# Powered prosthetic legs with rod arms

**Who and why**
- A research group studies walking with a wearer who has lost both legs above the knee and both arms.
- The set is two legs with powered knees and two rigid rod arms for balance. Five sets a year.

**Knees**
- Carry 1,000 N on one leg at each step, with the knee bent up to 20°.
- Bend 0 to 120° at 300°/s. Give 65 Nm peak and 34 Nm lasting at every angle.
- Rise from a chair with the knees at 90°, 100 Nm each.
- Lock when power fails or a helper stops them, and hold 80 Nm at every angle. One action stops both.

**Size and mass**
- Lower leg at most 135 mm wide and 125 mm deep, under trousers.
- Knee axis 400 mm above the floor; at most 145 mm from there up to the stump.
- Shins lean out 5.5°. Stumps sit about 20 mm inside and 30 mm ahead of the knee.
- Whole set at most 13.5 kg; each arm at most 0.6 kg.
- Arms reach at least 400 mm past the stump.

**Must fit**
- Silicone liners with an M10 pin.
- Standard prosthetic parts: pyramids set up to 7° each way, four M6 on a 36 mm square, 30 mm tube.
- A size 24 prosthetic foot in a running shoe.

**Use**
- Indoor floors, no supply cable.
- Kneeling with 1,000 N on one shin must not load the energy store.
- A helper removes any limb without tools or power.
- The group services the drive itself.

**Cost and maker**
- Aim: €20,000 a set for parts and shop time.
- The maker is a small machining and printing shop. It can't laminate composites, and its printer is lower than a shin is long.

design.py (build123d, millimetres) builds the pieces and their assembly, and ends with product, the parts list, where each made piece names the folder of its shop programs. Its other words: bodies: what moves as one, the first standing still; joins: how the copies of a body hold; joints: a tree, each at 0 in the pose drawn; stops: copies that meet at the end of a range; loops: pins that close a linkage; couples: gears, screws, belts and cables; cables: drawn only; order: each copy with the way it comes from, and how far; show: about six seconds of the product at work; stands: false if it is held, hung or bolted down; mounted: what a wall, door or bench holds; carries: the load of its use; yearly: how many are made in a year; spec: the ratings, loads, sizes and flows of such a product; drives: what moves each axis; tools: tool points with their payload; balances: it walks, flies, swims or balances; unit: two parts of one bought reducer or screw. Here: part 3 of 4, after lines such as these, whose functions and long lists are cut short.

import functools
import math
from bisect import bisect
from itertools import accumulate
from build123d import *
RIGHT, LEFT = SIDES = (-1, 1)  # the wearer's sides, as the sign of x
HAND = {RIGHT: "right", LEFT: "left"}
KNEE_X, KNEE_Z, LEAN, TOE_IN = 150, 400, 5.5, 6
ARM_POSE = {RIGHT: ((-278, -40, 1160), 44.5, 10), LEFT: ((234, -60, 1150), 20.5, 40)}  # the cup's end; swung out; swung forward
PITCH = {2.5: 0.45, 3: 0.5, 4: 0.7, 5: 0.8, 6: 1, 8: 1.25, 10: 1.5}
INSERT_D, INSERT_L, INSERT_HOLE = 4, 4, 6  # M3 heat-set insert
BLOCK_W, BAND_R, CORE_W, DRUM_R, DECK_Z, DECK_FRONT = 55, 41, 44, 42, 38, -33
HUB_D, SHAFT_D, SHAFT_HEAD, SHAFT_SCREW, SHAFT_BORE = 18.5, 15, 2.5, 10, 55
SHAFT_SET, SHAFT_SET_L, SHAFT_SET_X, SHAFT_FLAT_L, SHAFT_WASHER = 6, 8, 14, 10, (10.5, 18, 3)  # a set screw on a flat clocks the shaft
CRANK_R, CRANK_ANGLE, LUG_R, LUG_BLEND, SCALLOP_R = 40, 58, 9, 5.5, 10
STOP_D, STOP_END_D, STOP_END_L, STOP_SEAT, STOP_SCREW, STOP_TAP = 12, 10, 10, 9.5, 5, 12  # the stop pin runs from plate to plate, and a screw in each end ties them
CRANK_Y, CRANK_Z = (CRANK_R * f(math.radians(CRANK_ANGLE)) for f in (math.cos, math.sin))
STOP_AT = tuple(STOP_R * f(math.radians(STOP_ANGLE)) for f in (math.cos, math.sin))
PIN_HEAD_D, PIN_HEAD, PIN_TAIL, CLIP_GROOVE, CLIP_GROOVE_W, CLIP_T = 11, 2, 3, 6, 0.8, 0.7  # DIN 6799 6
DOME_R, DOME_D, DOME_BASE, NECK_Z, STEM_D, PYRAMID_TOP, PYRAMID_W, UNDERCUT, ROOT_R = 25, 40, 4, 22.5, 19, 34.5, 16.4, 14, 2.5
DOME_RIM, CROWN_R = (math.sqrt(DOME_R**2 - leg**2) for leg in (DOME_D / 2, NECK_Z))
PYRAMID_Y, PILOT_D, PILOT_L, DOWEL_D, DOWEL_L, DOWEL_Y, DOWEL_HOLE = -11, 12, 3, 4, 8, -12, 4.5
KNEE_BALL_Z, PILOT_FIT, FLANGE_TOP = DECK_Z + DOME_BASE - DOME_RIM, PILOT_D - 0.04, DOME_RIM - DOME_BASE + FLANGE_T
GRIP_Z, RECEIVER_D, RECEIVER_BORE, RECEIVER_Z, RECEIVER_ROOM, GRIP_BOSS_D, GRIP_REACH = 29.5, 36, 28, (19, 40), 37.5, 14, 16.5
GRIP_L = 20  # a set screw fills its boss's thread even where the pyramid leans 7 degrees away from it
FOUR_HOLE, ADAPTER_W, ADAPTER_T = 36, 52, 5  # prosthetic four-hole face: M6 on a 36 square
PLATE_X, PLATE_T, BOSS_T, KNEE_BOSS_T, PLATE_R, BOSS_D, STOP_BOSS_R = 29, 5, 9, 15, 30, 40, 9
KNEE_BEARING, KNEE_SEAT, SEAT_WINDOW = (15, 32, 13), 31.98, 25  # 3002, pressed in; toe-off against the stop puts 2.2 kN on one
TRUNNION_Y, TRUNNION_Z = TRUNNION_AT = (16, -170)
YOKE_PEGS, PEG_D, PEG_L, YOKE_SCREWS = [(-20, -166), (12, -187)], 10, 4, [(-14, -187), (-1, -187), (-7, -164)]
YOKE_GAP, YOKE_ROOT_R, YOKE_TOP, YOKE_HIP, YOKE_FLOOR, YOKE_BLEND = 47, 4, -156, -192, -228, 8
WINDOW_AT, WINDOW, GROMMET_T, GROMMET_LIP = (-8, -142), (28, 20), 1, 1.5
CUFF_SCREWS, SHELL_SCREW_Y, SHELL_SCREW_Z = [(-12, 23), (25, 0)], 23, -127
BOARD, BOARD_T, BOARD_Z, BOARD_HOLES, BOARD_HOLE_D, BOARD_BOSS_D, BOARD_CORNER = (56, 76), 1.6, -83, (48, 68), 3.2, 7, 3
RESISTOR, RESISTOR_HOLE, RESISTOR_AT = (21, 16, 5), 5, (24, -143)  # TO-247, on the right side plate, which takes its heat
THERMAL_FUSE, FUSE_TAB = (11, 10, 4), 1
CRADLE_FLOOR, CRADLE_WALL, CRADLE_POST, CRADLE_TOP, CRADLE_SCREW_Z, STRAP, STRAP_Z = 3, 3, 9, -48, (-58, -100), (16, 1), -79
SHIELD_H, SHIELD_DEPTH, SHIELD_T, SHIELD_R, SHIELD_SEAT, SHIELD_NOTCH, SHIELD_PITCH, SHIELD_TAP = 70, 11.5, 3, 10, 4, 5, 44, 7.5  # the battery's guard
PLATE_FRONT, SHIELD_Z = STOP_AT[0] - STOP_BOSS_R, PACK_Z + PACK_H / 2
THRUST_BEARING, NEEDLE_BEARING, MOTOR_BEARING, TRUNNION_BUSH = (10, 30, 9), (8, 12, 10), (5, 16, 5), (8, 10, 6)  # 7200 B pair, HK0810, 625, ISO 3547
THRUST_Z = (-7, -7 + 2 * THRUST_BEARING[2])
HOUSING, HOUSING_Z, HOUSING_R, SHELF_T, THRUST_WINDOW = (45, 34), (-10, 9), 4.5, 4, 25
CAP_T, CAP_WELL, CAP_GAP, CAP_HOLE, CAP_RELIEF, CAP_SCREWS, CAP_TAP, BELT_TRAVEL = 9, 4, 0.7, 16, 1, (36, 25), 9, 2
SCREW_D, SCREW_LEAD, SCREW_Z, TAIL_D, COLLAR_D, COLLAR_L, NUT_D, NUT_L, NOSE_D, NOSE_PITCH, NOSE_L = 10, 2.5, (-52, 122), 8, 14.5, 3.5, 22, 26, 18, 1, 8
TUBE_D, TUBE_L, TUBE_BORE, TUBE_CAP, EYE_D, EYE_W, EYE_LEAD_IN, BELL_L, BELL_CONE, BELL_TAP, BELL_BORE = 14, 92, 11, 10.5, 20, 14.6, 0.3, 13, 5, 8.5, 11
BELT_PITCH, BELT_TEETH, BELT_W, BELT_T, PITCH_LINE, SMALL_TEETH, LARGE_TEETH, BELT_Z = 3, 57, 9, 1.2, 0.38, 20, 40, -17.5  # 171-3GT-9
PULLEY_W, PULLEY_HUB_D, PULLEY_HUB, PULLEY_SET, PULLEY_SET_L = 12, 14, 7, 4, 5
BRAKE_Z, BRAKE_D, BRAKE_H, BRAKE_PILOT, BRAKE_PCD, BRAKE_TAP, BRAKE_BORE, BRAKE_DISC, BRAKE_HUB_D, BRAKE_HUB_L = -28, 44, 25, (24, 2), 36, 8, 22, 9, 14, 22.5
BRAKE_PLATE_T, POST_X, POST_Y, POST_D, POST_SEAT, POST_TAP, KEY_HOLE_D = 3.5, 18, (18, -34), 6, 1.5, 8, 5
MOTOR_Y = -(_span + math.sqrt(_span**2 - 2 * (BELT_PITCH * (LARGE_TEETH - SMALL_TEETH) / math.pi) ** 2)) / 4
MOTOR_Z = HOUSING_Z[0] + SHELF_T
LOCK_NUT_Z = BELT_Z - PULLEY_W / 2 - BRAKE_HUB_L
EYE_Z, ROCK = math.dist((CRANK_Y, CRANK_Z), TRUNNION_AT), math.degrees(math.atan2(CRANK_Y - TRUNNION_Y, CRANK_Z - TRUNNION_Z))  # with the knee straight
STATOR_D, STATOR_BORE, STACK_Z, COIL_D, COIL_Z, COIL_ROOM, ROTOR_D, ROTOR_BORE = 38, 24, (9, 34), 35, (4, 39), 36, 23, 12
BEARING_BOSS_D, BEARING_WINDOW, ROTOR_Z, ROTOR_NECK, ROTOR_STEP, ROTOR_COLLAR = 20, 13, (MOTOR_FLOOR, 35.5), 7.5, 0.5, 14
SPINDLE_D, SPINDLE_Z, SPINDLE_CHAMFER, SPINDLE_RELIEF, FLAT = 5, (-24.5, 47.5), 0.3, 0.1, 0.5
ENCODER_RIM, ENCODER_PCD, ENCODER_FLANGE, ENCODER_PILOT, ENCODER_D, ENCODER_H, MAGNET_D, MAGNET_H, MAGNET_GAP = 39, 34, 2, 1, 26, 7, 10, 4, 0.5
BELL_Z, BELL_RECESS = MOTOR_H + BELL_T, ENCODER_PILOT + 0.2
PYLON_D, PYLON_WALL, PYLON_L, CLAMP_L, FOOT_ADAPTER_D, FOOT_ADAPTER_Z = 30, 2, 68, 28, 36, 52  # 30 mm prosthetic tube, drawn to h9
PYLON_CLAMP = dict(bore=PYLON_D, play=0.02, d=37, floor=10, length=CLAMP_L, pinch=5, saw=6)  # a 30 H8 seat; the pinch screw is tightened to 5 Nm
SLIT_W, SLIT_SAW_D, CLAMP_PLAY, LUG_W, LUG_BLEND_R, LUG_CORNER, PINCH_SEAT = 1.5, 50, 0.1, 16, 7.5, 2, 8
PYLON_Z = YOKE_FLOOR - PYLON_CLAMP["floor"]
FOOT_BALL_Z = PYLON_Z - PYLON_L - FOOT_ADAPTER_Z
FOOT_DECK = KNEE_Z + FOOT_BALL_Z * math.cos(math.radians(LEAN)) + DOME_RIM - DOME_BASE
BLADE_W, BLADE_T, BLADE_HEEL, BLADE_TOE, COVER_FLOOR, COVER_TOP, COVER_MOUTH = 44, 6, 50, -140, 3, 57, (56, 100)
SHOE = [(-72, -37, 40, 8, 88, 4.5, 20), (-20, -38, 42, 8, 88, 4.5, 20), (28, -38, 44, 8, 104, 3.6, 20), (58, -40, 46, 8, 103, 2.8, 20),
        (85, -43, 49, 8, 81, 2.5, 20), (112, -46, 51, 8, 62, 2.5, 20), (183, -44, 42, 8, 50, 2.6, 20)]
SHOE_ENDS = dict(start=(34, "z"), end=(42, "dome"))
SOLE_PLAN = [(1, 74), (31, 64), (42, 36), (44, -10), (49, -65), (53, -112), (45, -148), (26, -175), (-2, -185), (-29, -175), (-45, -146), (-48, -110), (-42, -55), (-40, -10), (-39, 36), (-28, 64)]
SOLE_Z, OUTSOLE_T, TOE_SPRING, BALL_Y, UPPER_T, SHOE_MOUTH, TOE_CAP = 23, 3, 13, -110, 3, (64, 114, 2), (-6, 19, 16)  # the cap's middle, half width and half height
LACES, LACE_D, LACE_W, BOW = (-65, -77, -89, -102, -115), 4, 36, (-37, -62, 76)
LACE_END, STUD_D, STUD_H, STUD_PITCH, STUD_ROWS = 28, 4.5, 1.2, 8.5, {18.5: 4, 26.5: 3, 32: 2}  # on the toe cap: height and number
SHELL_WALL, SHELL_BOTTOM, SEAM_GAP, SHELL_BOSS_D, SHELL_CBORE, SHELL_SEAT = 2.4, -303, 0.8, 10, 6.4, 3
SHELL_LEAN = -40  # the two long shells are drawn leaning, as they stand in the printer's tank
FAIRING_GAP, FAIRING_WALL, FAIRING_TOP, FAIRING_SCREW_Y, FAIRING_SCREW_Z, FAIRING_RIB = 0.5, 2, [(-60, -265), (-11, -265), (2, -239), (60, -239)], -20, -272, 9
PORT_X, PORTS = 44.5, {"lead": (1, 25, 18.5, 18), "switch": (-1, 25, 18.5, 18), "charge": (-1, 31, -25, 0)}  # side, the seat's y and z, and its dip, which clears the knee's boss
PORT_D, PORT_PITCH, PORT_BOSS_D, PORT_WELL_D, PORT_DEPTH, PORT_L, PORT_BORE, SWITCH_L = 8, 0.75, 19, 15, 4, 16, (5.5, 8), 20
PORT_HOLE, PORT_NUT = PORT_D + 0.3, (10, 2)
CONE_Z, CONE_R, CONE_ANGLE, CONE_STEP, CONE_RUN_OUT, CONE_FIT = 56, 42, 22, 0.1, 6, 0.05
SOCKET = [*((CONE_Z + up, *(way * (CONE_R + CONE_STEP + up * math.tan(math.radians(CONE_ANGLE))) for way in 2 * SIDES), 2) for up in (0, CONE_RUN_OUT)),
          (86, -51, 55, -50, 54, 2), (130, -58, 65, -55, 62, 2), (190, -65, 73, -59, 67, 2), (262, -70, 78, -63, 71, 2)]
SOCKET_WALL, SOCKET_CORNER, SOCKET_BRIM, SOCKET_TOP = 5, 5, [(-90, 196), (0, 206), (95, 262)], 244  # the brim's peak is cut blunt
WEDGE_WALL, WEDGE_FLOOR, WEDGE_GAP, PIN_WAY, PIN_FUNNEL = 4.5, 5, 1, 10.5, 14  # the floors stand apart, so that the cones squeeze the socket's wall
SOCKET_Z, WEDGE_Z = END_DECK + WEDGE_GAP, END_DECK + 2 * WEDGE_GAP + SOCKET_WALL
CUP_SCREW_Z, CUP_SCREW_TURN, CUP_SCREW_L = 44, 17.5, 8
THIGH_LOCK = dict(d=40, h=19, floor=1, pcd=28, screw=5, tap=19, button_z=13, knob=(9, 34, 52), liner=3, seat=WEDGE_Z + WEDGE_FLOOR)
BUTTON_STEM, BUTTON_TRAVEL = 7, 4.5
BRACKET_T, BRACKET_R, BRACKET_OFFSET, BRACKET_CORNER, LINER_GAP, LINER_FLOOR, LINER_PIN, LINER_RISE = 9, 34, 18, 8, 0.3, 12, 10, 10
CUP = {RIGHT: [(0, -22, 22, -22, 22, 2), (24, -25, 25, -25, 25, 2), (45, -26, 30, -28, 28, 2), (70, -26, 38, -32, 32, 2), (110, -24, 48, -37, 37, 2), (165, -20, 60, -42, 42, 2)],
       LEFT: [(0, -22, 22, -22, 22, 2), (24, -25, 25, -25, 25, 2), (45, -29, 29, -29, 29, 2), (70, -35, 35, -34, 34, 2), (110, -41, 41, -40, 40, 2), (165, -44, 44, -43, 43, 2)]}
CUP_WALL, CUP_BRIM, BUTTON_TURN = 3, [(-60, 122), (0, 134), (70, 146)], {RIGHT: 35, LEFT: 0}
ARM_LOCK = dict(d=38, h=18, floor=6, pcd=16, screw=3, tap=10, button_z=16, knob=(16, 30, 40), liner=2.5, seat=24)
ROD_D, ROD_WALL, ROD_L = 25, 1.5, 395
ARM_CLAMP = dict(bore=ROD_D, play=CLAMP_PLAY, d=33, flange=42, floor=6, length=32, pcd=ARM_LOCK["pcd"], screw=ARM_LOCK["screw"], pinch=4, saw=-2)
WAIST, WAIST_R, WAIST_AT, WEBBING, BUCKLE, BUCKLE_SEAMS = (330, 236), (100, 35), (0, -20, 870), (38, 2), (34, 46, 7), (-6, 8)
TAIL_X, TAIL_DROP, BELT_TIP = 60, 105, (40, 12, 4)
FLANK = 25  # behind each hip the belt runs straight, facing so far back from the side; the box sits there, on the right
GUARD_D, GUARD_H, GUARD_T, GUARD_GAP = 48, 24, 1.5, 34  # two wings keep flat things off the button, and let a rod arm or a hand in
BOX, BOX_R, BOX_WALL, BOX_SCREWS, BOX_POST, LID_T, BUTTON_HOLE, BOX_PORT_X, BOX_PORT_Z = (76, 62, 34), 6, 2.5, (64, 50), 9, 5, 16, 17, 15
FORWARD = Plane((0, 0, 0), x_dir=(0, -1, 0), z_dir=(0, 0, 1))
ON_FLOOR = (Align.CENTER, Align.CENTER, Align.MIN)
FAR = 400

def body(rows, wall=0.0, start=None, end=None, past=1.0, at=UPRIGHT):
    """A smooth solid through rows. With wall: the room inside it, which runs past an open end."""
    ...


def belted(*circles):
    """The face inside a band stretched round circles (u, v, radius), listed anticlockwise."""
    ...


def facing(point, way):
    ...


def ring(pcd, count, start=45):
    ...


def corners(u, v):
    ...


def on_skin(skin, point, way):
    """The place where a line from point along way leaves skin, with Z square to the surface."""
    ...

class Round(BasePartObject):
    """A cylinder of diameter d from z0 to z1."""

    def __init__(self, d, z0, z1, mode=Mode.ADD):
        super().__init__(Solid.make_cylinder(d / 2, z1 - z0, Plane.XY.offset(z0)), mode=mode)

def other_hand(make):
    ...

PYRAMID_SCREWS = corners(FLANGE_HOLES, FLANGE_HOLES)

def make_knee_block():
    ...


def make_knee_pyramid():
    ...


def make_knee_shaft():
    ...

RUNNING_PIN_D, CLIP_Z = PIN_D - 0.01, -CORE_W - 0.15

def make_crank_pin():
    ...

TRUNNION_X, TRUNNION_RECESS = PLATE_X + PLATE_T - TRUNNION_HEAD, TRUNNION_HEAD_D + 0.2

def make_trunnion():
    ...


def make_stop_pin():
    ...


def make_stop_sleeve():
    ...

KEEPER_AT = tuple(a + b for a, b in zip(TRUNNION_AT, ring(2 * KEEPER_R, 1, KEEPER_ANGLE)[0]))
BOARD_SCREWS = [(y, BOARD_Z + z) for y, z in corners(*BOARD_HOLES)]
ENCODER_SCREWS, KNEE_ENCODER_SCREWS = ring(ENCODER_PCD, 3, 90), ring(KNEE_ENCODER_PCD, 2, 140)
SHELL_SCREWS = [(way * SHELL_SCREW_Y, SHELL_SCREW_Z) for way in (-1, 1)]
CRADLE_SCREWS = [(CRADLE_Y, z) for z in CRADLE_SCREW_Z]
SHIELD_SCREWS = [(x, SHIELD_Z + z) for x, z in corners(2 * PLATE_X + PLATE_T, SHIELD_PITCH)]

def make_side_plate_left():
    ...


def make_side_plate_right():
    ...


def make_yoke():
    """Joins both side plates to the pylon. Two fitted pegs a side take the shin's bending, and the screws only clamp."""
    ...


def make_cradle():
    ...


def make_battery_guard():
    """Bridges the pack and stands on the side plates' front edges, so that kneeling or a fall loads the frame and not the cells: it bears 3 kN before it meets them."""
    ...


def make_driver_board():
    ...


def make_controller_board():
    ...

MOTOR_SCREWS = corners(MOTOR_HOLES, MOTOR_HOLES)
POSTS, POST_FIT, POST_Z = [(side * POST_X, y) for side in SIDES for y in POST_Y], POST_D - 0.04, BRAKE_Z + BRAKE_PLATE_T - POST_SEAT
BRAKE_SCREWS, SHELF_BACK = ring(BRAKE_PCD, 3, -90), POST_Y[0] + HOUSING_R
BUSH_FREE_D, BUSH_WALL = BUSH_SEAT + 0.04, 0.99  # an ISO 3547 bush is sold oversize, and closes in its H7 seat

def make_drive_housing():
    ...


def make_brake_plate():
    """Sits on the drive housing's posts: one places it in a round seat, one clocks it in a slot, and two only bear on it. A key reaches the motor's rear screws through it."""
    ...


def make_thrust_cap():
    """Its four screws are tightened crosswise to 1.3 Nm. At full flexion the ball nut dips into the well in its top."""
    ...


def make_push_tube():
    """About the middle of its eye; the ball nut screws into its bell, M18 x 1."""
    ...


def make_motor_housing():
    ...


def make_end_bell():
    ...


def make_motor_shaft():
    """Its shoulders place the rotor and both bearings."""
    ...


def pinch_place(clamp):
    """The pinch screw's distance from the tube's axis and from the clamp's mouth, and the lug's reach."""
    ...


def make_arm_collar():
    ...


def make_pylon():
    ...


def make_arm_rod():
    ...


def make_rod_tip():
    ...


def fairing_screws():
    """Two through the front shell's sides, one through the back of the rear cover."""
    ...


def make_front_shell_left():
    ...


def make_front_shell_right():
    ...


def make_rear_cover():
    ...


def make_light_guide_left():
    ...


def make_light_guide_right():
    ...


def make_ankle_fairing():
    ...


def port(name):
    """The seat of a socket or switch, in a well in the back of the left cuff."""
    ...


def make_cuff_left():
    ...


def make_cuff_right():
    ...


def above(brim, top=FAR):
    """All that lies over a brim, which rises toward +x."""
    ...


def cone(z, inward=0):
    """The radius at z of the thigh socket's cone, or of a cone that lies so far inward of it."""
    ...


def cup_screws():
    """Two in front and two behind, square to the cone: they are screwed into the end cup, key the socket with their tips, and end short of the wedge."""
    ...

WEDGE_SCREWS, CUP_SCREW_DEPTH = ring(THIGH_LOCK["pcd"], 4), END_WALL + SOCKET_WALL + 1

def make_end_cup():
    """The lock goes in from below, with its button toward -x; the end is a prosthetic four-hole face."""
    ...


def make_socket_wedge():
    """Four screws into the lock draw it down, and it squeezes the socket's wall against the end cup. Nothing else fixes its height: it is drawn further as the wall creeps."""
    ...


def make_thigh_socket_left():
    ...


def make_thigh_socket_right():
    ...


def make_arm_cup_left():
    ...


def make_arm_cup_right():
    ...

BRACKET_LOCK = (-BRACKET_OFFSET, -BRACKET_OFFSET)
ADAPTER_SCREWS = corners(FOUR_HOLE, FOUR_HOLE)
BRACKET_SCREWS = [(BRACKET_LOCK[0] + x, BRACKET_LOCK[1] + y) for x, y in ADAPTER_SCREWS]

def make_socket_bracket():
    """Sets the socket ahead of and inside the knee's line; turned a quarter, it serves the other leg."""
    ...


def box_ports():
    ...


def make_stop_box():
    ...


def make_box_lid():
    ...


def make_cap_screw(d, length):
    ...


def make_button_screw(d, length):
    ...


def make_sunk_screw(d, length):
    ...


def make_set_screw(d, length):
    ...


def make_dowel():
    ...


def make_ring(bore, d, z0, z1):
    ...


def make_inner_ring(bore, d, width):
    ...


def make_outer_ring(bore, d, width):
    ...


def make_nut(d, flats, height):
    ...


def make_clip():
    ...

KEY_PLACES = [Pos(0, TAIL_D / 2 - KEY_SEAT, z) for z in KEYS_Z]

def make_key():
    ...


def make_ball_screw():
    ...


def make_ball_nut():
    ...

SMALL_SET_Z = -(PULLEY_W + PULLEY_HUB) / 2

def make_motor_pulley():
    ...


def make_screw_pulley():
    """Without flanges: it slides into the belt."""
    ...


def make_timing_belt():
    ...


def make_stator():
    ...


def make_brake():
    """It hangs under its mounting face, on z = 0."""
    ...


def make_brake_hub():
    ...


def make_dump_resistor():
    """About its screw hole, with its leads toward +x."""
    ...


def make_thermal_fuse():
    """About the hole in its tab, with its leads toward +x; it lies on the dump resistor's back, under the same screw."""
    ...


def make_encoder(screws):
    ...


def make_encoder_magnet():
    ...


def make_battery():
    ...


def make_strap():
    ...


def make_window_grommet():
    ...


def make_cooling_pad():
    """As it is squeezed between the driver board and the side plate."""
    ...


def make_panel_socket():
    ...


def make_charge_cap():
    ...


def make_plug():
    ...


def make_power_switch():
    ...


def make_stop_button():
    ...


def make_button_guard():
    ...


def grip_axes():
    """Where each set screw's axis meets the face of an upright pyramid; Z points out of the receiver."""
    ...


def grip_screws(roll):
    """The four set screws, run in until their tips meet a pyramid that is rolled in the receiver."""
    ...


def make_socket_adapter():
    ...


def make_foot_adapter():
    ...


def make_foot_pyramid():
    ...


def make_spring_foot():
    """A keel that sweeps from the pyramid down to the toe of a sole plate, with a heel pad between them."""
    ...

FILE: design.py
@functools.cache
def last(wall=0.0):
    return body(SHOE, wall, at=FORWARD, **SHOE_ENDS)


@functools.cache
def make_foot_cover_left():
    sole = SOLE_Z + COVER_FLOOR
    with BuildPart() as cover:
        add(last(UPPER_T + 0.5))
        with Locations((0, 0, SOLE_Z)):
            Box(FAR, FAR, COVER_TOP - SOLE_Z, align=ON_FLOOR, mode=Mode.INTERSECT)
        with BuildSketch(Plane.YZ):
            Polygon((BLADE_TOE, sole), (BLADE_HEEL, sole), (BLADE_HEEL, FOOT_DECK + 4), (-50, FOOT_DECK + 4), (BLADE_TOE, sole + BLADE_T + 1), align=None)
        extrude(amount=BLADE_W / 2 + 0.2, both=True, mode=Mode.SUBTRACT)
        with BuildSketch(Plane.XY.offset(sole + BLADE_T)):
            RectangleRounded(*COVER_MOUTH, 20)
        extrude(amount=COVER_TOP, mode=Mode.SUBTRACT)
    return cover.part

@functools.cache
def make_shoe_upper_left():
    eyelets = [on_skin(last(), (2.5, y, SOLE_Z), (0, 0, 1)) for y in LACES]
    with BuildPart() as laces:
        for slant in (-12, 12):
            with Locations(*[Plane(p.position, x_dir=(1, 0, 0), z_dir=Plane(p).z_dir).location * Pos(0, 0, slant / 30 - 0.4) * Rot(0, 0, slant) * Rot(0, 90, 0) for p in eyelets]):
                Round(LACE_D, -LACE_W / 2, LACE_W / 2)
        with Locations(Location(BOW, (65, 0, 0))):
            Torus(12, LACE_D / 2)
        with Locations(facing(on_skin(last(), (-LACE_W / 2 - LACE_D, LACES[1], SOLE_Z), (0, 0, 1)).position, (-4, -2, -1))):
            Round(LACE_D, -LACE_D, LACE_END)
    with BuildPart() as upper:
        add(last())
        add(laces.part)
        add(last(UPPER_T), mode=Mode.SUBTRACT)
        with Locations((0, 0, SOLE_Z)):
            Box(FAR, FAR, FAR, align=ON_FLOOR, mode=Mode.INTERSECT)
        with BuildSketch(Plane.XY.offset(COVER_TOP)):
            with Locations((0, SHOE_MOUTH[2])):
                RectangleRounded(*SHOE_MOUTH[:2], 27)
        extrude(amount=FAR, mode=Mode.SUBTRACT)
    return upper.part


def sole_layer(lift):
    """The sole's plan, from the tread raised by lift up to the insole."""
    with BuildPart() as layer:
        with BuildSketch():
            with BuildLine():
                Spline(*SOLE_PLAN, periodic=True)
            make_face()
        extrude(amount=SOLE_Z, dir=(0, 0, 1))
        with BuildSketch(Plane.YZ):
            with BuildLine():
                toe = TangentArc((BALL_Y, lift), (-SHOE[-1][0] - 8, TOE_SPRING + lift), tangent=(-1, 0))
                Polyline(toe @ 1, (-FAR, -FAR), (FAR, -FAR), (FAR, lift), toe @ 0)
            make_face()
        extrude(amount=FAR, both=True, mode=Mode.SUBTRACT)
    return layer.part


def toe_cap():
    """The patch where the outsole wraps up over the toe."""
    with BuildPart() as patch:
        with BuildSketch(Plane.XZ.offset(SHOE[-1][0] - 22)):
            with Locations((TOE_CAP[0], SOLE_Z - 3)):
                Ellipse(*TOE_CAP[1:])
        extrude(amount=FAR)
    return patch.part


@functools.cache
def make_shoe_midsole_left():
    with BuildPart() as midsole:
        add(sole_layer(OUTSOLE_T))
        add(toe_cap(), mode=Mode.SUBTRACT)
    return midsole.part


@functools.cache
def make_shoe_outsole_left():
    with BuildPart() as wrap:
        add(last(-1.5))
        add(toe_cap(), mode=Mode.INTERSECT)
        add(last(), mode=Mode.SUBTRACT)
        with Locations((0, 0, SOLE_Z)):
            Box(FAR, FAR, FAR, align=ON_FLOOR, mode=Mode.INTERSECT)
    with BuildPart() as outsole:
        add(sole_layer(0))
        add(make_shoe_midsole_left(), mode=Mode.SUBTRACT)
        add(wrap.part)
        studs = [(TOE_CAP[0] + STUD_PITCH * (k - (count - 1) / 2), BALL_Y, z) for z, count in STUD_ROWS.items() for k in range(count)]
        with Locations(*[on_skin(outsole.part, stud, (0, -1, 0)) for stud in studs]):
            Round(STUD_D, -1, STUD_H)
    return outsole.part


def make_lock(lock):
    """Pin lock, on the floor of its seat, with the button's thread toward -x."""
    with BuildPart() as part:
        Round(lock["d"], 0, lock["h"])
        Round(7.2, 2, lock["h"], mode=Mode.SUBTRACT)
        add(make_ring(5.8, 7.2, 8.1, 9.4))  # the catch, in the pin's second groove
        with Locations(*ring(lock["pcd"], 4)):
            Round(lock["screw"], 0, lock["tap"], mode=Mode.SUBTRACT)
        with Locations(facing((-lock["d"] / 2, 0, lock["button_z"] - lock["floor"]), (-1, 0, 0))):
            Round(PORT_D, -BUTTON_STEM - BUTTON_TRAVEL, 0, mode=Mode.SUBTRACT)
    return part.part


def make_lock_pin(lock):
    top = lock["seat"] - lock["floor"]
    with BuildPart() as pin:
        Round(7, 3, top)
        for k in range(4):
            add(make_ring(5.6, 7, 5 + 3 * k, 6.5 + 3 * k), mode=Mode.SUBTRACT)
        Round(LINER_PIN, top, top + 8)
    return pin.part


def make_lock_button(lock):
    d, start, end = lock["knob"]
    with BuildPart() as button:
        Round(d, start, end)
        fillet(button.edges().filter_by(GeomType.CIRCLE).sort_by(Axis.Z)[-1], d / 4)
        Round(PORT_D, lock["d"] / 2 - BUTTON_STEM, start)
    return button.part


def liner(rows, wall, brim, lock):
    seat = lock["seat"]
    with BuildPart() as room:
        add(body(rows, wall + LINER_GAP + lock["liner"], past=2))
        Round(FAR, 0, seat + LINER_FLOOR, mode=Mode.SUBTRACT)
    with BuildPart() as sleeve:
        add(body(rows, wall + LINER_GAP))
        add(room.part, mode=Mode.SUBTRACT)
        extrude(above([(x, z + LINER_RISE) for x, z in brim]), FAR, both=True, mode=Mode.SUBTRACT)  # it cushions the brim
        Round(FAR, 0, seat, mode=Mode.SUBTRACT)
        Round(LINER_PIN, seat, seat + 9, mode=Mode.SUBTRACT)
    return sleeve.part


@functools.cache
def make_thigh_liner_left():
    in_wedge = [(z, *(way * cone(z, WEDGE_WALL + LINER_GAP) for way in 2 * SIDES), 2) for z in (WEDGE_Z, CONE_Z)]
    return liner(in_wedge + SOCKET[2:], SOCKET_WALL, SOCKET_BRIM, THIGH_LOCK)


def make_arm_liner(side):
    return liner(CUP[side][1:], CUP_WALL, CUP_BRIM, ARM_LOCK)


FLANK_WAY = Vector(math.cos(math.radians(FLANK)), math.sin(math.radians(FLANK)))
BELLY = Vector(WAIST[0] / 2 - WAIST_R[0], WAIST_R[0] - WAIST[1] / 2)  # the middles of the belt's front and rear bends, on the left
LOIN = Vector(BELLY.X + (WAIST_R[0] - WAIST_R[1] - (WAIST[1] - sum(WAIST_R)) * FLANK_WAY.Y) / FLANK_WAY.X, WAIST[1] / 2 - WAIST_R[1])


def make_waist_belt():
    loop = lambda less: belted(*[(side * c.X, c.Y, r - less) for side in (LEFT, RIGHT) for c, r in list(zip((BELLY, LOIN), WAIST_R))[::side]])
    edge, start = WEBBING[0] / 2, BUCKLE[0] / 2
    with BuildPart() as belt:
        extrude(loop(0), edge, both=True)
        extrude(loop(WEBBING[1]), edge, both=True, mode=Mode.SUBTRACT)
        with BuildSketch(Plane.XZ.offset(WAIST[1] / 2)):  # the tail folds over and hangs
            Polygon((start, edge), (start, -edge), (TAIL_X, -edge), (TAIL_X, -TAIL_DROP), (TAIL_X + WEBBING[0], -TAIL_DROP), (TAIL_X + WEBBING[0], -edge), (TAIL_X, edge), align=None)
        extrude(amount=WEBBING[1])
    return belt.part


def make_belt_tip():
    with BuildPart() as tip:
        with Locations((TAIL_X + WEBBING[0] / 2, -(WAIST[1] + WEBBING[1]) / 2, -TAIL_DROP - 1)):
            Box(BELT_TIP[0], BELT_TIP[2], BELT_TIP[1], align=ON_FLOOR)
            with Locations((0, 0, 1)):
                Box(*WEBBING, BELT_TIP[1], align=ON_FLOOR, mode=Mode.SUBTRACT)
    return tip.part


def make_buckle():
    with BuildPart() as buckle:
        with BuildSketch(Plane.XZ.offset(WAIST[1] / 2 - WEBBING[1] - 1.5)):
            RectangleRounded(*BUCKLE[:2], 3)
        extrude(amount=BUCKLE[2])
        with Locations(*[(x, buckle.part.bounding_box().min.Y, 0) for x in BUCKLE_SEAMS]):  # the edges of its cam lever
            Box(1.2, 2, FAR, mode=Mode.SUBTRACT)
        with Locations((0, (WEBBING[1] - WAIST[1]) / 2, 0)):
            Box(FAR, WEBBING[1], WEBBING[0], mode=Mode.SUBTRACT)
    return buckle.part


# ================================================================ where everything stands
def leg(side):
    return Pos(side * KNEE_X, 0, KNEE_Z) * Rot(0, 0, -side * TOE_IN) * Rot(0, -side * LEAN, 0)


def actuator(side):
    return leg(side) * Pos(0, *TRUNNION_AT) * Rot(-ROCK, 0, 0)


def motor(side):
    return actuator(side) * Pos(0, MOTOR_Y, MOTOR_Z)


def socket_end(side):
    """The pyramids take out the shin's lean, so that socket and foot stand upright."""
    return leg(side) * Pos(0, PYRAMID_Y, KNEE_BALL_Z) * Rot(0, side * LEAN, 0)


def foot(side):
    return leg(side) * Pos(0, 0, FOOT_BALL_Z) * Rot(0, side * LEAN, 0) * Pos(0, 0, DOME_RIM - DOME_BASE - FOOT_DECK)


def arm(side):
    end, out, forward = ARM_POSE[side]
    return Pos(*end) * Rot(-forward, 0, 0) * Rot(0, -side * out, 0)


def on_bosses(way, z):
    """On the bosses of the left (1) or right (-1) side plate, with +y up."""
    return Plane((way * (PLATE_X + BOSS_T), 0, z), x_dir=(0, way, 0), z_dir=(way, 0, 0)).location


def cuff_port(side, name):
    seat = Plane(port(name))
    return facing(*[(side * v.X, v.Y, v.Z) for v in (seat.origin, seat.z_dir)])


CONTROLLER, DRIVER, KNEE_ENCODER = on_bosses(LEFT, BOARD_Z), on_bosses(RIGHT, BOARD_Z), on_bosses(LEFT, 0) * Pos(0, 0, KNEE_BOSS_T - BOSS_T)
MOTOR_ENCODER = Pos(0, 0, BELL_Z) * Rot(0, 0, 120)
DUMP = on_bosses(RIGHT, RESISTOR_AT[1]) * Pos(-RESISTOR_AT[0], 0, PLATE_T - BOSS_T)

HIP = (BELLY + LOIN + FLANK_WAY * sum(WAIST_R)) / 2
STOP_BOX = Pos(*WAIST_AT) * Pos(-HIP.X, HIP.Y) * Rot(0, 0, -90 - FLANK) * Rot(90, 0, 0)
FLIP = Rot(180, 0, 0)
BEHIND_PANEL = Pos(0, 0, -PORT_DEPTH) * FLIP


@functools.cache
def places(side):
    """For each body of one side: the pieces in it, and the places of their copies."""
    knee, drive, spindle, hand = leg(side), actuator(side), motor(side), HAND[side]
    sideways = lambda x, points, ways=SIDES: [knee * facing((way * x, y, z), (way, 0, 0)) for way in ways for y, z in points]
    flat = lambda base, points, z=0, turn=Location(): [base * Pos(x, y, z) * turn for x, y in points]
    pinch = lambda base, clamp, z: [base * facing((PINCH_SEAT, -pinch_place(clamp)[0], z), (1, 0, 0))]
    mouth = lambda clamp: pinch_place(clamp)[1] - clamp["floor"] - clamp["length"]
    crank, skin, boss = [(CRANK_Y, CRANK_Z)], PLATE_X + PLATE_T, PLATE_X + BOSS_T
    pyramid, ankle = knee * Pos(0, PYRAMID_Y, KNEE_BALL_Z), knee * Pos(0, 0, FOOT_BALL_Z)
    bracket = socket_end(side) * Pos(0, 0, RECEIVER_Z[1] + ADAPTER_T) * Rot(0, 0, 90 * (side == RIGHT))
    socket = socket_end(side) * Pos(side * BRACKET_LOCK[0], BRACKET_LOCK[1], RECEIVER_Z[1] + ADAPTER_T + BRACKET_T)
    inward, cup_turn = Rot(0, 0, 180 * (side == RIGHT)), Rot(0, 0, side * BUTTON_TURN[side])
    button = lambda base, lock: [base * facing((0, 0, lock["button_z"]), (-1, 0, 0))]
    cup, end, eye = arm(side) * cup_turn * inward, socket * inward, drive * Pos(0, 0, EYE_Z)
    collar, shell = cup * Rot(0, 0, -90), knee * Rot(-SHELL_LEAN, 0, 0)
    thrust, cap = [drive * Pos(0, 0, THRUST_Z[1] - k * THRUST_BEARING[2]) for k in (1, 2)], drive * Pos(0, 0, HOUSING_Z[1] + CAP_GAP)
    motor_bearings = [spindle * Pos(0, 0, z) for z in (ROTOR_Z[0] - MOTOR_BEARING[2], ROTOR_Z[1])]
    small, motor_encoder = drive * Pos(0, MOTOR_Y, BELT_Z), spindle * MOTOR_ENCODER
    return {
        "thigh": {
            "Knee block": [knee], "Knee pyramid": [pyramid], "Pyramid screw": flat(pyramid, PYRAMID_SCREWS, FLANGE_TOP), "Pyramid dowel": [knee * Pos(0, PYRAMID_Y + DOWEL_Y, DECK_Z - DOWEL_L / 2)],
            "Knee shaft": [knee * Plane.YZ.offset(PLATE_X + KNEE_BEARING[2]).location], "Shaft washer": sideways(PLATE_X + KNEE_BEARING[2], [(0, 0)], [RIGHT]),
            "Shaft screw": sideways(PLATE_X + KNEE_BEARING[2] + SHAFT_WASHER[2], [(0, 0)], [RIGHT]), "Shaft set screw": [knee * facing((SHAFT_SET_X, SHAFT_D / 2 - FLAT + SHAFT_SET_L, 0), (0, 1, 0))],
            "Knee inner ring": sideways(PLATE_X, [(0, 0)]), "Knee magnet": [knee * KNEE_ENCODER],
            "Crank pin": sideways(CORE_W / 2, crank, [1]), "Crank clip": [knee * Plane.YZ.location * Pos(CRANK_Y, CRANK_Z, CORE_W / 2 + CLIP_Z - CLIP_T - 0.05) * Rot(0, 0, CRANK_ANGLE + 180)],
            "Socket adapter": [socket_end(side)], "Socket set screw": [socket_end(side) * p for p in grip_screws(-side * LEAN)],
            "Adapter screw": flat(socket_end(side), ADAPTER_SCREWS, RECEIVER_Z[1], FLIP), "Socket bracket": [bracket], "Bracket screw": flat(bracket, BRACKET_SCREWS, 0, FLIP),
            "End cup": [end], "Socket wedge": [end], "Wedge screw": flat(end, WEDGE_SCREWS, THIGH_LOCK["seat"]), "Cup screw": [end * p for p in cup_screws()],
            f"Thigh socket {hand}": [socket], f"Thigh liner {hand}": [socket], "Thigh button": button(end, THIGH_LOCK),
            "Thigh lock": [end * Pos(0, 0, THIGH_LOCK["floor"])], "Thigh lock pin": [socket * Pos(0, 0, THIGH_LOCK["floor"])]},
        "shank": {
            "Side plate right": [knee], "Side plate left": [knee], "Yoke": [knee], "Yoke screw": sideways(skin, YOKE_SCREWS),
            "Knee outer ring": sideways(PLATE_X, [(0, 0)]), "Stop pin": sideways(0, [STOP_AT], [LEFT]), "Tie screw": sideways(PLATE_X + KNEE_BOSS_T, [STOP_AT]),
            "Stop sleeve": [p * FLIP for p in sideways(PLATE_X, [STOP_AT])], "Trunnion": sideways(TRUNNION_X, [TRUNNION_AT]), "Keeper screw": sideways(skin, [KEEPER_AT]),
            "Window grommet": [knee * Plane.YZ.location * Pos(*WINDOW_AT, x) for x in (-skin, PLATE_X)],
            "Knee encoder": [knee * KNEE_ENCODER], "Knee encoder screw": flat(knee * KNEE_ENCODER, KNEE_ENCODER_SCREWS, ENCODER_FLANGE),
            "Cradle": [knee], "Cradle insert": sideways(PLATE_X, CRADLE_SCREWS), "Cradle screw": sideways(skin, CRADLE_SCREWS), "Battery": [knee], "Battery strap": [knee * Pos(0, 0, STRAP_Z)],
            "Battery guard": [knee], "Guard screw": [knee * facing((x, PLATE_FRONT - SHIELD_SEAT, z), (0, -1, 0)) for x, z in SHIELD_SCREWS],
            "Controller board": [knee * CONTROLLER], "Driver board": [knee * DRIVER], "Cooling pad": [knee * DRIVER * Pos(0, -8, 0)], "Board screw": sideways(boss + BOARD_T, BOARD_SCREWS),
            "Dump resistor": [knee * DUMP], "Thermal fuse": [knee * DUMP * Pos(0, 0, RESISTOR[2])], "Resistor screw": [knee * DUMP * Pos(0, 0, RESISTOR[2] + FUSE_TAB)],
            "Pylon": [knee * Pos(0, 0, PYLON_Z)], "Pylon pinch screw": pinch(knee, PYLON_CLAMP, YOKE_FLOOR + mouth(PYLON_CLAMP)),
            "Foot adapter": [ankle], "Foot pinch screw": pinch(ankle, PYLON_CLAMP, FOOT_ADAPTER_Z + CLAMP_L - pinch_place(PYLON_CLAMP)[1]),
            "Foot set screw": [ankle * p for p in grip_screws(side * LEAN)], "Foot pyramid": [ankle * Rot(0, side * LEAN, 0)],
            "Ankle fairing": [knee], "Fairing insert": [knee * p * Pos(0, 0, -SHELL_WALL - FAIRING_GAP - 0.3) for p in fairing_screws()], "Fairing screw": [knee * p for p in fairing_screws()],
            f"Front shell {hand}": [shell], f"Light guide {hand}": [knee], "Rear cover": [shell], "Shell screw": sideways(skin + SHELL_SEAT, SHELL_SCREWS),
            f"Cuff {hand}": [knee], "Cuff screw": sideways(skin + SHELL_SEAT, CUFF_SCREWS),
            "Lead socket": [knee * cuff_port(side, "lead")], "Lead plug": [knee * cuff_port(side, "lead")], "Power switch": [knee * cuff_port(side, "switch")], "Charge socket": [knee * cuff_port(side, "charge")],
            "Charge cap": [knee * cuff_port(side, "charge")], "Cuff nut": [knee * cuff_port(side, name) * BEHIND_PANEL for name in PORTS]},
        "foot": {"Spring foot": [foot(side)], **{f"{name} {hand}": [foot(side)] for name in ("Foot cover", "Shoe upper", "Shoe midsole", "Shoe outsole")}},
        "actuator": {
            "Drive housing": [drive], "Thrust outer ring": thrust, "Thrust cap": [cap], "Cap screw": flat(cap, corners(*CAP_SCREWS), CAP_T),
            "Trunnion bearing": sideways(HOUSING[0] / 2 - TRUNNION_BUSH[2], [TRUNNION_AT]), "Timing belt": [drive * Pos(0, 0, BELT_Z)],
            "Motor housing": [spindle], "Motor screw": flat(spindle, MOTOR_SCREWS, -SHELF_T, FLIP), "Stator": [spindle], "Motor outer ring": motor_bearings,
            "End bell": [spindle], "Bell screw": flat(spindle, MOTOR_SCREWS, BELL_Z), "Motor encoder": [motor_encoder], "Motor encoder screw": flat(motor_encoder, ENCODER_SCREWS, ENCODER_FLANGE),
            "Brake plate": [drive], "Post screw": flat(drive, POSTS, BRAKE_Z, FLIP), "Brake": [drive * Pos(0, 0, BRAKE_Z)], "Brake screw": flat(drive, BRAKE_SCREWS, BRAKE_Z + BRAKE_PLATE_T)},
        "rotor": {
            "Motor shaft": [spindle], "Rotor": [spindle], "Motor inner ring": motor_bearings,
            "Motor magnet": [motor_encoder], "Motor pulley": [small], "Motor pulley screw": [small * facing((0, FLAT - SPINDLE_D / 2 - PULLEY_SET_L, SMALL_SET_Z), (0, -1, 0))]},
        "screw": {
            "Ball screw": [drive], "Thrust inner ring": thrust, "Screw pulley": [drive * Pos(0, 0, BELT_Z)], "Lock nut": [drive * Pos(0, 0, LOCK_NUT_Z) * FLIP],
            "Drive key": [drive * p for p in KEY_PLACES], "Brake hub": [drive * Pos(0, 0, LOCK_NUT_Z)]},
        "push tube": {
            "Push tube": [eye], "Ball nut": [eye * Pos(0, 0, -TUBE_L)], "Eye bearing": sideways(-NEEDLE_BEARING[2] / 2, crank, [1])},
        "arm": {
            f"Arm cup {hand}": [arm(side)], f"Arm liner {hand}": [arm(side)], "Arm lock": [cup * Pos(0, 0, ARM_LOCK["floor"])], "Arm lock pin": [cup * Pos(0, 0, ARM_LOCK["floor"])],
            "Arm button": button(cup, ARM_LOCK), "Arm collar": [collar], "Collar screw": flat(collar, ring(ARM_CLAMP["pcd"], 4), -ARM_CLAMP["floor"], FLIP),
            "Arm pinch screw": pinch(collar, ARM_CLAMP, mouth(ARM_CLAMP)), "Arm rod": [cup * Pos(0, 0, -ARM_CLAMP["floor"])], "Rod tip": [cup * Pos(0, 0, -ARM_CLAMP["floor"] - ROD_L)]},
    }


def spots(side, name):
    return [place for pieces in places(side).values() for place in pieces.get(name, [])]


def both(name):
    return spots(RIGHT, name) + spots(LEFT, name)


def copies(side, *names):
    """The names of one side's copies; the right side's are counted first."""
    return [f"{name}-{k + 1 + len(spots(RIGHT, name)) * (side == LEFT)}" for name in names for k in range(len(spots(side, name)))]


def each(name, piece):
    return [place * piece for place in both(name)]


if __name__ == "__main__":
    insert, m3x8, m3x8_sunk = make_ring(3, INSERT_D, -INSERT_L, 0), make_cap_screw(3, 8), make_sunk_screw(3, 8)
    needle_bearing, panel_socket, plug = make_ring(NEEDLE_BEARING[0] + 0.03, NEEDLE_BEARING[1], 0, NEEDLE_BEARING[2]), make_panel_socket(), make_plug()
    magnet, grip_screw, box_screw = make_encoder_magnet(), make_set_screw(8, GRIP_L), make_sunk_screw(3, 10)
    panel_nut = make_nut(PORT_D, *PORT_NUT)
    assembly = Compound(children=[
        Pos(*WAIST_AT) * make_waist_belt(),  # Waist belt-1
        Pos(*WAIST_AT) * make_buckle(),  # Buckle-1
        Pos(*WAIST_AT) * make_belt_tip(),  # Belt tip-1
        STOP_BOX * make_stop_box(),  # Stop box-1
        STOP_BOX * make_box_lid(),  # Box lid-1
        STOP_BOX * Pos(0, 0, BOX[2]) * make_button_guard(),  # Button guard-1
        STOP_BOX * Pos(0, 0, BOX[2] + GUARD_T) * make_stop_button(),  # Stop button-1
        STOP_BOX * Pos(0, 0, BOX[2] - BOX_WALL) * FLIP * make_nut(BUTTON_HOLE, 19, 3),  # Button nut-1
        *[STOP_BOX * Pos(x, y, 0) * FLIP * insert for x, y in corners(*BOX_SCREWS)],  # Box insert
        *[STOP_BOX * Pos(x, y, -LID_T) * FLIP * box_screw for x, y in corners(*BOX_SCREWS)],  # Box screw
        *[STOP_BOX * place * panel_socket for place in box_ports()],  # Box socket
        *[STOP_BOX * place * BEHIND_PANEL * panel_nut for place in box_ports()],  # Box nut
        *[STOP_BOX * place * plug for place in box_ports()],  # Box plug
        *each("Thigh socket right", make_thigh_socket_right()),  # Thigh socket right
        *each("Thigh socket left", make_thigh_socket_left()),  # Thigh socket left
        *each("End cup", make_end_cup()),  # End cup
        *each("Socket wedge", make_socket_wedge()),  # Socket wedge
        *each("Wedge screw", make_sunk_screw(5, 30)),  # Wedge screw
        *each("Cup screw", make_button_screw(4, CUP_SCREW_L)),  # Cup screw
        *each("Thigh liner right", other_hand(make_thigh_liner_left)),  # Thigh liner right
        *each("Thigh liner left", make_thigh_liner_left()),  # Thigh liner left
        *each("Thigh lock", make_lock(THIGH_LOCK)),  # Thigh lock
        *each("Thigh lock pin", make_lock_pin(THIGH_LOCK)),  # Thigh lock pin
        *each("Thigh button", make_lock_button(THIGH_LOCK)),  # Thigh button
        *each("Socket bracket", make_socket_bracket()),  # Socket bracket
        *each("Bracket screw", make_sunk_screw(6, 20)),  # Bracket screw
        *each("Socket adapter", make_socket_adapter()),  # Socket adapter
        *each("Adapter screw", make_sunk_screw(6, 12)),  # Adapter screw
        *each("Socket set screw", grip_screw),  # Socket set screw
        *each("Knee pyramid", make_knee_pyramid()),  # Knee pyramid
        *each("Pyramid screw", make_sunk_screw(6, 16)),  # Pyramid screw
        *each("Pyramid dowel", make_dowel()),  # Pyramid dowel
        *each("Knee block", make_knee_block()),  # Knee block
        *each("Knee shaft", make_knee_shaft()),  # Knee shaft
        *each("Shaft screw", make_button_screw(SHAFT_SCREW, 16)),  # Shaft screw
        *each("Shaft washer", make_ring(*SHAFT_WASHER[:2], 0, SHAFT_WASHER[2])),  # Shaft washer
        *each("Shaft set screw", make_set_screw(SHAFT_SET, SHAFT_SET_L)),  # Shaft set screw
        *each("Knee inner ring", make_inner_ring(*KNEE_BEARING)),  # Knee inner ring
        *each("Knee outer ring", make_outer_ring(*KNEE_BEARING)),  # Knee outer ring
        *each("Knee magnet", magnet),  # Knee magnet
        *each("Knee encoder", make_encoder(KNEE_ENCODER_SCREWS)),  # Knee encoder
        *each("Knee encoder screw", make_cap_screw(2.5, 8)),  # Knee encoder screw
        *each("Crank pin", make_crank_pin()),  # Crank pin
        *each("Crank clip", make_clip()),  # Crank clip
        *each("Side plate right", make_side_plate_right()),  # Side plate right
        *each("Side plate left", make_side_plate_left()),  # Side plate left
        *each("Stop pin", make_stop_pin()),  # Stop pin
        *each("Tie screw", make_sunk_screw(STOP_SCREW, 16)),  # Tie screw
        *each("Stop sleeve", make_stop_sleeve()),  # Stop sleeve
        *each("Window grommet", make_window_grommet()),  # Window grommet
        *each("Yoke", make_yoke()),  # Yoke
        *each("Yoke screw", make_sunk_screw(5, 10)),  # Yoke screw
        *each("Trunnion", make_trunnion()),  # Trunnion
        *each("Keeper screw", make_button_screw(5, 10)),  # Keeper screw
        *each("Trunnion bearing", make_ring(BUSH_FREE_D - 2 * BUSH_WALL, BUSH_FREE_D, 0, TRUNNION_BUSH[2])),  # Trunnion bearing
        *each("Drive housing", make_drive_housing()),  # Drive housing
        *each("Thrust inner ring", make_inner_ring(*THRUST_BEARING)),  # Thrust inner ring
        *each("Thrust outer ring", make_outer_ring(*THRUST_BEARING)),  # Thrust outer ring
        *each("Thrust cap", make_thrust_cap()),  # Thrust cap
        *each("Cap screw", make_cap_screw(3, 16)),  # Cap screw
        *each("Ball screw", make_ball_screw()),  # Ball screw
        *each("Ball nut", make_ball_nut()),  # Ball nut
        *each("Push tube", make_push_tube()),  # Push tube
        *each("Eye bearing", needle_bearing),  # Eye bearing
        *each("Screw pulley", make_screw_pulley()),  # Screw pulley
        *each("Drive key", make_key()),  # Drive key

        *each("Lock nut", make_nut(TAIL_D, 13, 4)),  # Lock nut
        *each("Timing belt", make_timing_belt()),  # Timing belt
        *each("Motor pulley", make_motor_pulley()),  # Motor pulley
        *each("Motor pulley screw", make_set_screw(PULLEY_SET, PULLEY_SET_L)),  # Motor pulley screw
        *each("Motor housing", make_motor_housing()),  # Motor housing
        *each("Motor screw", make_button_screw(3, 10)),  # Motor screw
        *each("Stator", make_stator()),  # Stator
        *each("Rotor", make_ring(ROTOR_BORE, ROTOR_D, *STACK_Z)),  # Rotor
        *each("Motor shaft", make_motor_shaft()),  # Motor shaft
        *each("Motor inner ring", make_inner_ring(*MOTOR_BEARING)),  # Motor inner ring
        *each("Motor outer ring", make_outer_ring(*MOTOR_BEARING)),  # Motor outer ring
        *each("End bell", make_end_bell()),  # End bell
        *each("Bell screw", m3x8),  # Bell screw
        *each("Brake", make_brake()),  # Brake
        *each("Brake hub", make_brake_hub()),  # Brake hub
        *each("Brake plate", make_brake_plate()),  # Brake plate
        *each("Brake screw", box_screw),  # Brake screw
        *each("Post screw", m3x8),  # Post screw
        *each("Motor encoder", make_encoder(ENCODER_SCREWS)),  # Motor encoder
        *each("Motor magnet", magnet),  # Motor magnet
        *each("Motor encoder screw", make_cap_screw(2.5, 6)),  # Motor encoder screw
        *each("Cradle", make_cradle()),  # Cradle
        *each("Cradle insert", insert),  # Cradle insert
        *each("Cradle screw", box_screw),  # Cradle screw
        *each("Battery", make_battery()),  # Battery
        *each("Battery strap", make_strap()),  # Battery strap
        *each("Battery guard", make_battery_guard()),  # Battery guard
        *each("Guard screw", make_cap_screw(2.5, 10)),  # Guard screw
        *each("Driver board", make_driver_board()),  # Driver board
        *each("Controller board", make_controller_board()),  # Controller board
        *each("Cooling pad", make_cooling_pad()),  # Cooling pad
        *each("Board screw", m3x8),  # Board screw
        *each("Dump resistor", make_dump_resistor()),  # Dump resistor
        *each("Thermal fuse", make_thermal_fuse()),  # Thermal fuse
        *each("Resistor screw", make_button_screw(3, 12)),  # Resistor screw
        *each("Pylon", make_pylon()),  # Pylon
        *each("Pylon pinch screw", make_cap_screw(5, 16)),  # Pylon pinch screw
        *each("Foot adapter", make_foot_adapter()),  # Foot adapter
        *each("Foot pinch screw", make_cap_screw(5, 16)),  # Foot pinch screw
        *each("Foot set screw", grip_screw),  # Foot set screw
        *each("Foot pyramid", make_foot_pyramid()),  # Foot pyramid
        *each("Spring foot", make_spring_foot()),  # Spring foot
        *each("Foot cover right", other_hand(make_foot_cover_left)),  # Foot cover right
        *each("Foot cover left", make_foot_cover_left()),  # Foot cover left
        *each("Shoe upper right", other_hand(make_shoe_upper_left)),  # Shoe upper right
        *each("Shoe upper left", make_shoe_upper_left()),  # Shoe upper left
        *each("Shoe midsole right", other_hand(make_shoe_midsole_left)),  # Shoe midsole right
        *each("Shoe midsole left", make_shoe_midsole_left()),  # Shoe midsole left
        *each("Shoe outsole right", other_hand(make_shoe_outsole_left)),  # Shoe outsole right
        *each("Shoe outsole left", make_shoe_outsole_left()),  # Shoe outsole left
        *each("Ankle fairing", make_ankle_fairing()),  # Ankle fairing
        *each("Fairing insert", insert),  # Fairing insert
        *each("Fairing screw", m3x8_sunk),  # Fairing screw
        *each("Front shell right", make_front_shell_right()),  # Front shell right
        *each("Front shell left", make_front_shell_left()),  # Front shell left
        *each("Light guide right", make_light_guide_right()),  # Light guide right
        *each("Light guide left", make_light_guide_left()),  # Light guide left
        *each("Rear cover", make_rear_cover()),  # Rear cover
        *each("Shell screw", m3x8),  # Shell screw
        *each("Cuff right", make_cuff_right()),  # Cuff right
        *each("Cuff left", make_cuff_left()),  # Cuff left
        *each("Cuff screw", m3x8),  # Cuff screw
        *each("Lead socket", panel_socket),  # Lead socket
        *each("Lead plug", plug),  # Lead plug
        *each("Power switch", make_power_switch()),  # Power switch
        *each("Charge socket", panel_socket),  # Charge socket
        *each("Charge cap", make_charge_cap()),  # Charge cap
        *each("Cuff nut", panel_nut),  # Cuff nut
        *each("Arm cup right", make_arm_cup_right()),  # Arm cup right
        *each("Arm cup left", make_arm_cup_left()),  # Arm cup left
        *each("Arm liner right", other_hand(lambda: make_arm_liner(RIGHT))),  # Arm liner right
        *each("Arm liner left", make_arm_liner(LEFT)),  # Arm liner left
        *each("Arm lock", make_lock(ARM_LOCK)),  # Arm lock
        *each("Arm lock pin", make_lock_pin(ARM_LOCK)),  # Arm lock pin
        *each("Arm button", make_lock_button(ARM_LOCK)),  # Arm button
        *each("Arm collar", make_arm_collar()),  # Arm collar
        *each("Collar screw", make_cap_screw(3, 20)),  # Collar screw
        *each("Arm pinch screw", make_cap_screw(4, 16)),  # Arm pinch screw
        *each("Arm rod", make_arm_rod()),  # Arm rod
        *each("Rod tip", make_rod_tip()),  # Rod tip
    ])


# ================================================================ the product
def made(name, material, finish):
    return {name: {"folder": name.lower().replace(" ", "_"), "material": material, "finish": finish}}


def handed(name, entry):
    return {key: value for side in SIDES for key, value in entry(f"{name} {HAND[side]}").items()}


def bought(name, what, finish=None, material=None, grams=None, threads=None):
    given = dict(bought=what, finish=finish, material=material, grams=grams, threads=threads)
    return {name: {key: value for key, value in given.items() if value}}


def thread(d, depth, place=Location(), male=False, pitch=None):
    """A thread that runs from a place down its -Z."""
    return {"male": male, "d": d, "pitch": pitch or PITCH[d], "from": tuple(place.position), "to": tuple((place * Pos(0, 0, -depth)).position)}


def lock_threads(lock):
    return [*(thread(lock["screw"], lock["tap"], Pos(x, y, 0) * FLIP) for x, y in ring(lock["pcd"], 4)),
            thread(PORT_D, BUTTON_STEM + BUTTON_TRAVEL, facing((-lock["d"] / 2, 0, lock["button_z"] - lock["floor"]), (-1, 0, 0)), pitch=1)]


def lock_parts(limb, lock, grams):
    what = f"prosthetic pin lock {lock['d']} mm"
    return {**bought(f"{limb} lock", what, BLACK, "aluminium", grams, lock_threads(lock)),
            **bought(f"{limb} lock pin", what, "steel", "stainless steel 303", 10, [thread(LINER_PIN, 8, Pos(0, 0, lock["seat"] - lock["floor"] + 8), True)]),
            **bought(f"{limb} button", f"release button for {what}", "white plastic", "acetal (POM)", 5, [thread(PORT_D, BUTTON_STEM, Pos(0, 0, lock["d"] / 2), True, 1)])}


def liner_part(what, lock, grams):
    return lambda name: bought(name, what, "#3a3d40 rubber", "silicone", grams, [thread(LINER_PIN, 9, Pos(0, 0, lock["seat"]) * FLIP)])


AL, ALLOY, STEEL = "aluminium 6061-T6", "aluminium 7075-T6", "alloy steel 42CrMo4"
SILVER, BLACK, MATT, GREY = "aluminium", "black anodised aluminium", "#26282b paint", "#4f4f4a"
GRIP_THREADS = [thread(8, GRIP_REACH, axis * Pos(0, 0, GRIP_REACH)) for axis in grip_axes()]
PANEL_THREAD = [thread(PORT_D, PORT_L - 3, male=True, pitch=PORT_PITCH)]
MOTOR = "frameless brushless motor 38 x 25, 24 V 400 W, 0.45 Nm, 1.4 Nm peak, 0.0185 Nm/A, 0.022 ohm, with Hall sensors and thermistor"
BRAKE, ENCODER = "spring-applied brake 44 x 25, 1.8 Nm, coil 18 V 27 ohm, lifts from 16 V, held at 6 V 1.3 W", "magnetic encoder 14 bit, absolute and incremental, 3.3 V"
BALL_SCREW, FOOT, SHOE_NAME = "ground ball screw 10 x 2.5 with nut and wipers, 6.5 kN static, ends machined", "carbon spring foot, size 24, with pyramid and foam cover", "running shoe 255 mm"
KNEE_BALLS = "sealed double-row angular contact ball bearing 3002, 15 x 32 x 13, 5.4 kN static"
THRUST_PAIR = "angular contact ball bearing 7200 B, 10 x 30 x 9, 3.35 kN static, in a pair matched back to back (DB) for light preload"
PIECES = {
    **made("Knee block", ALLOY, "#d9dadf anodised aluminium"), **made("Knee pyramid", STEEL, "nickel"), **made("Knee shaft", STEEL, "blackened steel"),
    **made("Crank pin", "bearing steel 100Cr6", "steel"), **made("Trunnion", "bearing steel 100Cr6", "steel"), **made("Stop pin", STEEL, "blackened steel"), **made("Stop sleeve", "TPU", "#c98a1e plastic"),
    **handed("Side plate", lambda name: made(name, ALLOY, BLACK)), **made("Yoke", ALLOY, BLACK), **made("Cradle", "ASA", "dark grey plastic"), **made("Battery guard", ALLOY, BLACK),
    **made("Driver board", "FR4", "green"), **made("Controller board", "FR4", "green"),
    **made("Drive housing", ALLOY, SILVER), **made("Thrust cap", ALLOY, SILVER), **made("Brake plate", ALLOY, SILVER), **made("Push tube", STEEL, "blackened steel"),
    **made("Motor housing", AL, SILVER), **made("End bell", AL, SILVER), **made("Motor shaft", "stainless steel 420", "stainless steel"),
    **made("Pylon", AL, SILVER), **made("Ankle fairing", "resin", "#66686a paint"),
    **handed("Front shell", lambda name: made(name, "resin", MATT)), **made("Rear cover", "resin", MATT), **handed("Cuff", lambda name: made(name, "resin", MATT)),
    **handed("Light guide", lambda name: made(name, "resin", "white plastic")),
    **handed("Thigh socket", lambda name: made(name, "PP", f"{GREY} plastic")), **made("End cup", ALLOY, f"{GREY} anodised aluminium"),
    **made("Socket wedge", ALLOY, BLACK), **made("Socket bracket", ALLOY, "#6b6a66 anodised aluminium"),
    **handed("Arm cup", lambda name: made(name, "resin", "#141519 gloss paint")), **made("Arm collar", ALLOY, "#2e2f35 anodised aluminium"),
    **made("Arm rod", AL, "#1b1c24 anodised aluminium"), **made("Rod tip", "TPU", "#1d1d20 plastic"),
    **made("Stop box", "ASA", "dark grey plastic"), **made("Box lid", "ASA", "dark grey plastic"),
    **bought("Stator", MOTOR, "copper", "electrical steel M270-35A", 125), **bought("Rotor", MOTOR, "steel", "steel", 50),
    **bought("Brake", BRAKE, "blackened steel", "steel", 210, [thread(3, BRAKE_TAP, Pos(x, y, 0)) for x, y in BRAKE_SCREWS]), **bought("Brake hub", BRAKE, "steel", "steel", 18),
    **bought("Drive key", "parallel key DIN 6885 A 2 x 2 x 8", "steel", "steel C45", 0.25), **bought("Shaft washer", "hardened spacer washer 10.5 x 18 x 3", "steel", "steel", 4),
    **bought("Dump resistor", "power resistor TO-247, 2.2 ohm, for 350 W in pulses", "black plastic", "PBT-GF30", 6),
    **bought("Thermal fuse", "thermal fuse with mounting tab, 102 C, 15 A, 60 V DC", "white plastic", "PBT-GF30", 2),
    **{k: v for where in ("Knee", "Motor") for k, v in {**bought(f"{where} encoder", ENCODER, "black plastic", "PBT-GF30", 7), **bought(f"{where} magnet", ENCODER, "steel", "steel", 2)}.items()},
    **bought("Ball screw", BALL_SCREW, "steel", "steel", 90, [thread(TAIL_D, LOCK_NUT_Z + 2 - SCREW_Z[0], Pos(0, 0, SCREW_Z[0]) * FLIP, True, 1)]),
    **bought("Ball nut", BALL_SCREW, "steel", "steel", 62, [thread(NOSE_D, NOSE_L, Pos(0, 0, NOSE_L), True, NOSE_PITCH)]),
    **bought("Motor pulley", "timing pulley 3MGT, 20 teeth, 9 mm, two flanges, bore 5", SILVER, "aluminium", 11,
             [thread(PULLEY_SET, (PULLEY_HUB_D - SPINDLE_D) / 2, facing((0, -PULLEY_HUB_D / 2, SMALL_SET_Z), (0, -1, 0)))]),
    **bought("Screw pulley", "timing pulley 3MGT, 40 teeth, 9 mm, no flanges, bore 8 with keyway", SILVER, "aluminium", 33),
    **bought("Timing belt", "timing belt GT3 171-3GT-9", "black rubber", "rubber CR", 4),
    **{k: v for part in ("inner", "outer") for k, v in {
        **bought(f"Knee {part} ring", KNEE_BALLS, "steel", "steel", 15 if part == "inner" else 28), **bought(f"Motor {part} ring", "BEARING 625"),
        **bought(f"Thrust {part} ring", THRUST_PAIR, "steel", "steel", 9 if part == "inner" else 21)}.items()},
    **bought("Trunnion bearing", "wrapped plain bearing ISO 3547, 8 x 10 x 6, PTFE on steel, 12 kN static", "steel", "steel", 1.3), **bought("Eye bearing", "full-complement needle bearing 8 x 12 x 10", "steel", "steel", 3),
    **bought("Battery", "lithium-ion battery pack 6S1P of high-rate 18650 cells, 22.2 V 2.6 Ah, with protection board, thermistor and 30 A fuse", "#2a62b8 plastic", "PVC", 300),
    **bought("Battery strap", "hook-and-loop strap 16 mm", "black fabric", "fabric", 3), **bought("Cooling pad", "thermal pad 36 x 22 x 4.5", "#8aa0b4 rubber", "silicone", 8),
    **bought("Window grommet", "grommet strip for 5 mm plate", "black rubber", "rubber EPDM", 1),
    **bought("Socket adapter", "prosthetic four-hole socket adapter with pyramid receiver", "#85847f titanium", "titanium grade 2", 90, GRIP_THREADS),
    **bought("Foot adapter", "prosthetic tube clamp adapter 30 mm with pyramid receiver and load sensor, bridges for 5 kN and 250 Nm", "titanium", "titanium grade 2", 135, [
        *GRIP_THREADS, thread(5, LUG_W / 2, facing((-SLIT_W / 2, -pinch_place(PYLON_CLAMP)[0], FOOT_ADAPTER_Z + CLAMP_L - pinch_place(PYLON_CLAMP)[1]), (1, 0, 0)))]),
    **bought("Foot pyramid", FOOT, "titanium", "titanium grade 2", 60), **bought("Spring foot", FOOT, "#202022 plastic", "carbon fibre", 190),
    **handed("Foot cover", lambda name: bought(name, FOOT, "#66686a plastic", "foam", 170)),
    **handed("Shoe upper", lambda name: bought(name, SHOE_NAME, "#1a1c20 fabric", "fabric", 80)),
    **handed("Shoe midsole", lambda name: bought(name, SHOE_NAME, "white plastic", "foam", 80)),
    **handed("Shoe outsole", lambda name: bought(name, SHOE_NAME, "#6e2229 rubber", "rubber", 70)),
    **lock_parts("Thigh", THIGH_LOCK, 85), **lock_parts("Arm", ARM_LOCK, 40),
    **handed("Thigh liner", liner_part("silicone locking liner, thigh", THIGH_LOCK, 270)), **handed("Arm liner", liner_part("silicone locking liner, upper arm", ARM_LOCK, 90)),
    **bought("Waist belt", "webbing belt 38 mm with buckle", "#1c1c1e fabric", "fabric", 70), **bought("Buckle", "webbing belt 38 mm with buckle", "steel", "zinc", 35),
    **bought("Belt tip", "webbing belt 38 mm with buckle", "steel", "zinc", 6), **bought("Button guard", "two-wing guard for a 16 mm stop button", "#d9b310 plastic", "PC", 9),
    **bought("Stop button", "emergency stop button 16 mm, two break contacts, 24 V 1 A", "#c0281e plastic", "PC", 22, [thread(BUTTON_HOLE, 10, male=True, pitch=1)]),
    **bought("Button nut", "panel nut M16 x 1", "steel", "brass C360", 3, [thread(BUTTON_HOLE, 3, FLIP, pitch=1)]),
    **{k: v for where in ("Box", "Lead") for k, v in {**bought(f"{where} socket", "keyed locking connector M8, two poles", "black plastic", "PBT-GF30", 3, PANEL_THREAD),
                                                      **bought(f"{where} plug", "keyed locking connector M8, two poles", "#8c1620 plastic", "PBT-GF30", 3)}.items()},
    **{k: v for where in ("Box", "Cuff") for k, v in bought(f"{where} nut", "panel nut M8 x 0.75", "steel", "brass C360", 0.6, [thread(PORT_D, PORT_NUT[1], FLIP, pitch=PORT_PITCH)]).items()},
    **bought("Charge socket", "charging socket 5.5 x 2.1, M8, 30 V 3 A", "black plastic", "PBT-GF30", 3, PANEL_THREAD), **bought("Charge cap", "dust cap 5.5", "black rubber", "rubber EPDM", 0.4),
    **bought("Power switch", "latching push switch 8 mm, 36 V 1 A", "blackened steel", "stainless steel 303", 4, [thread(PORT_D, SWITCH_L - 3, male=True, pitch=PORT_PITCH)]),
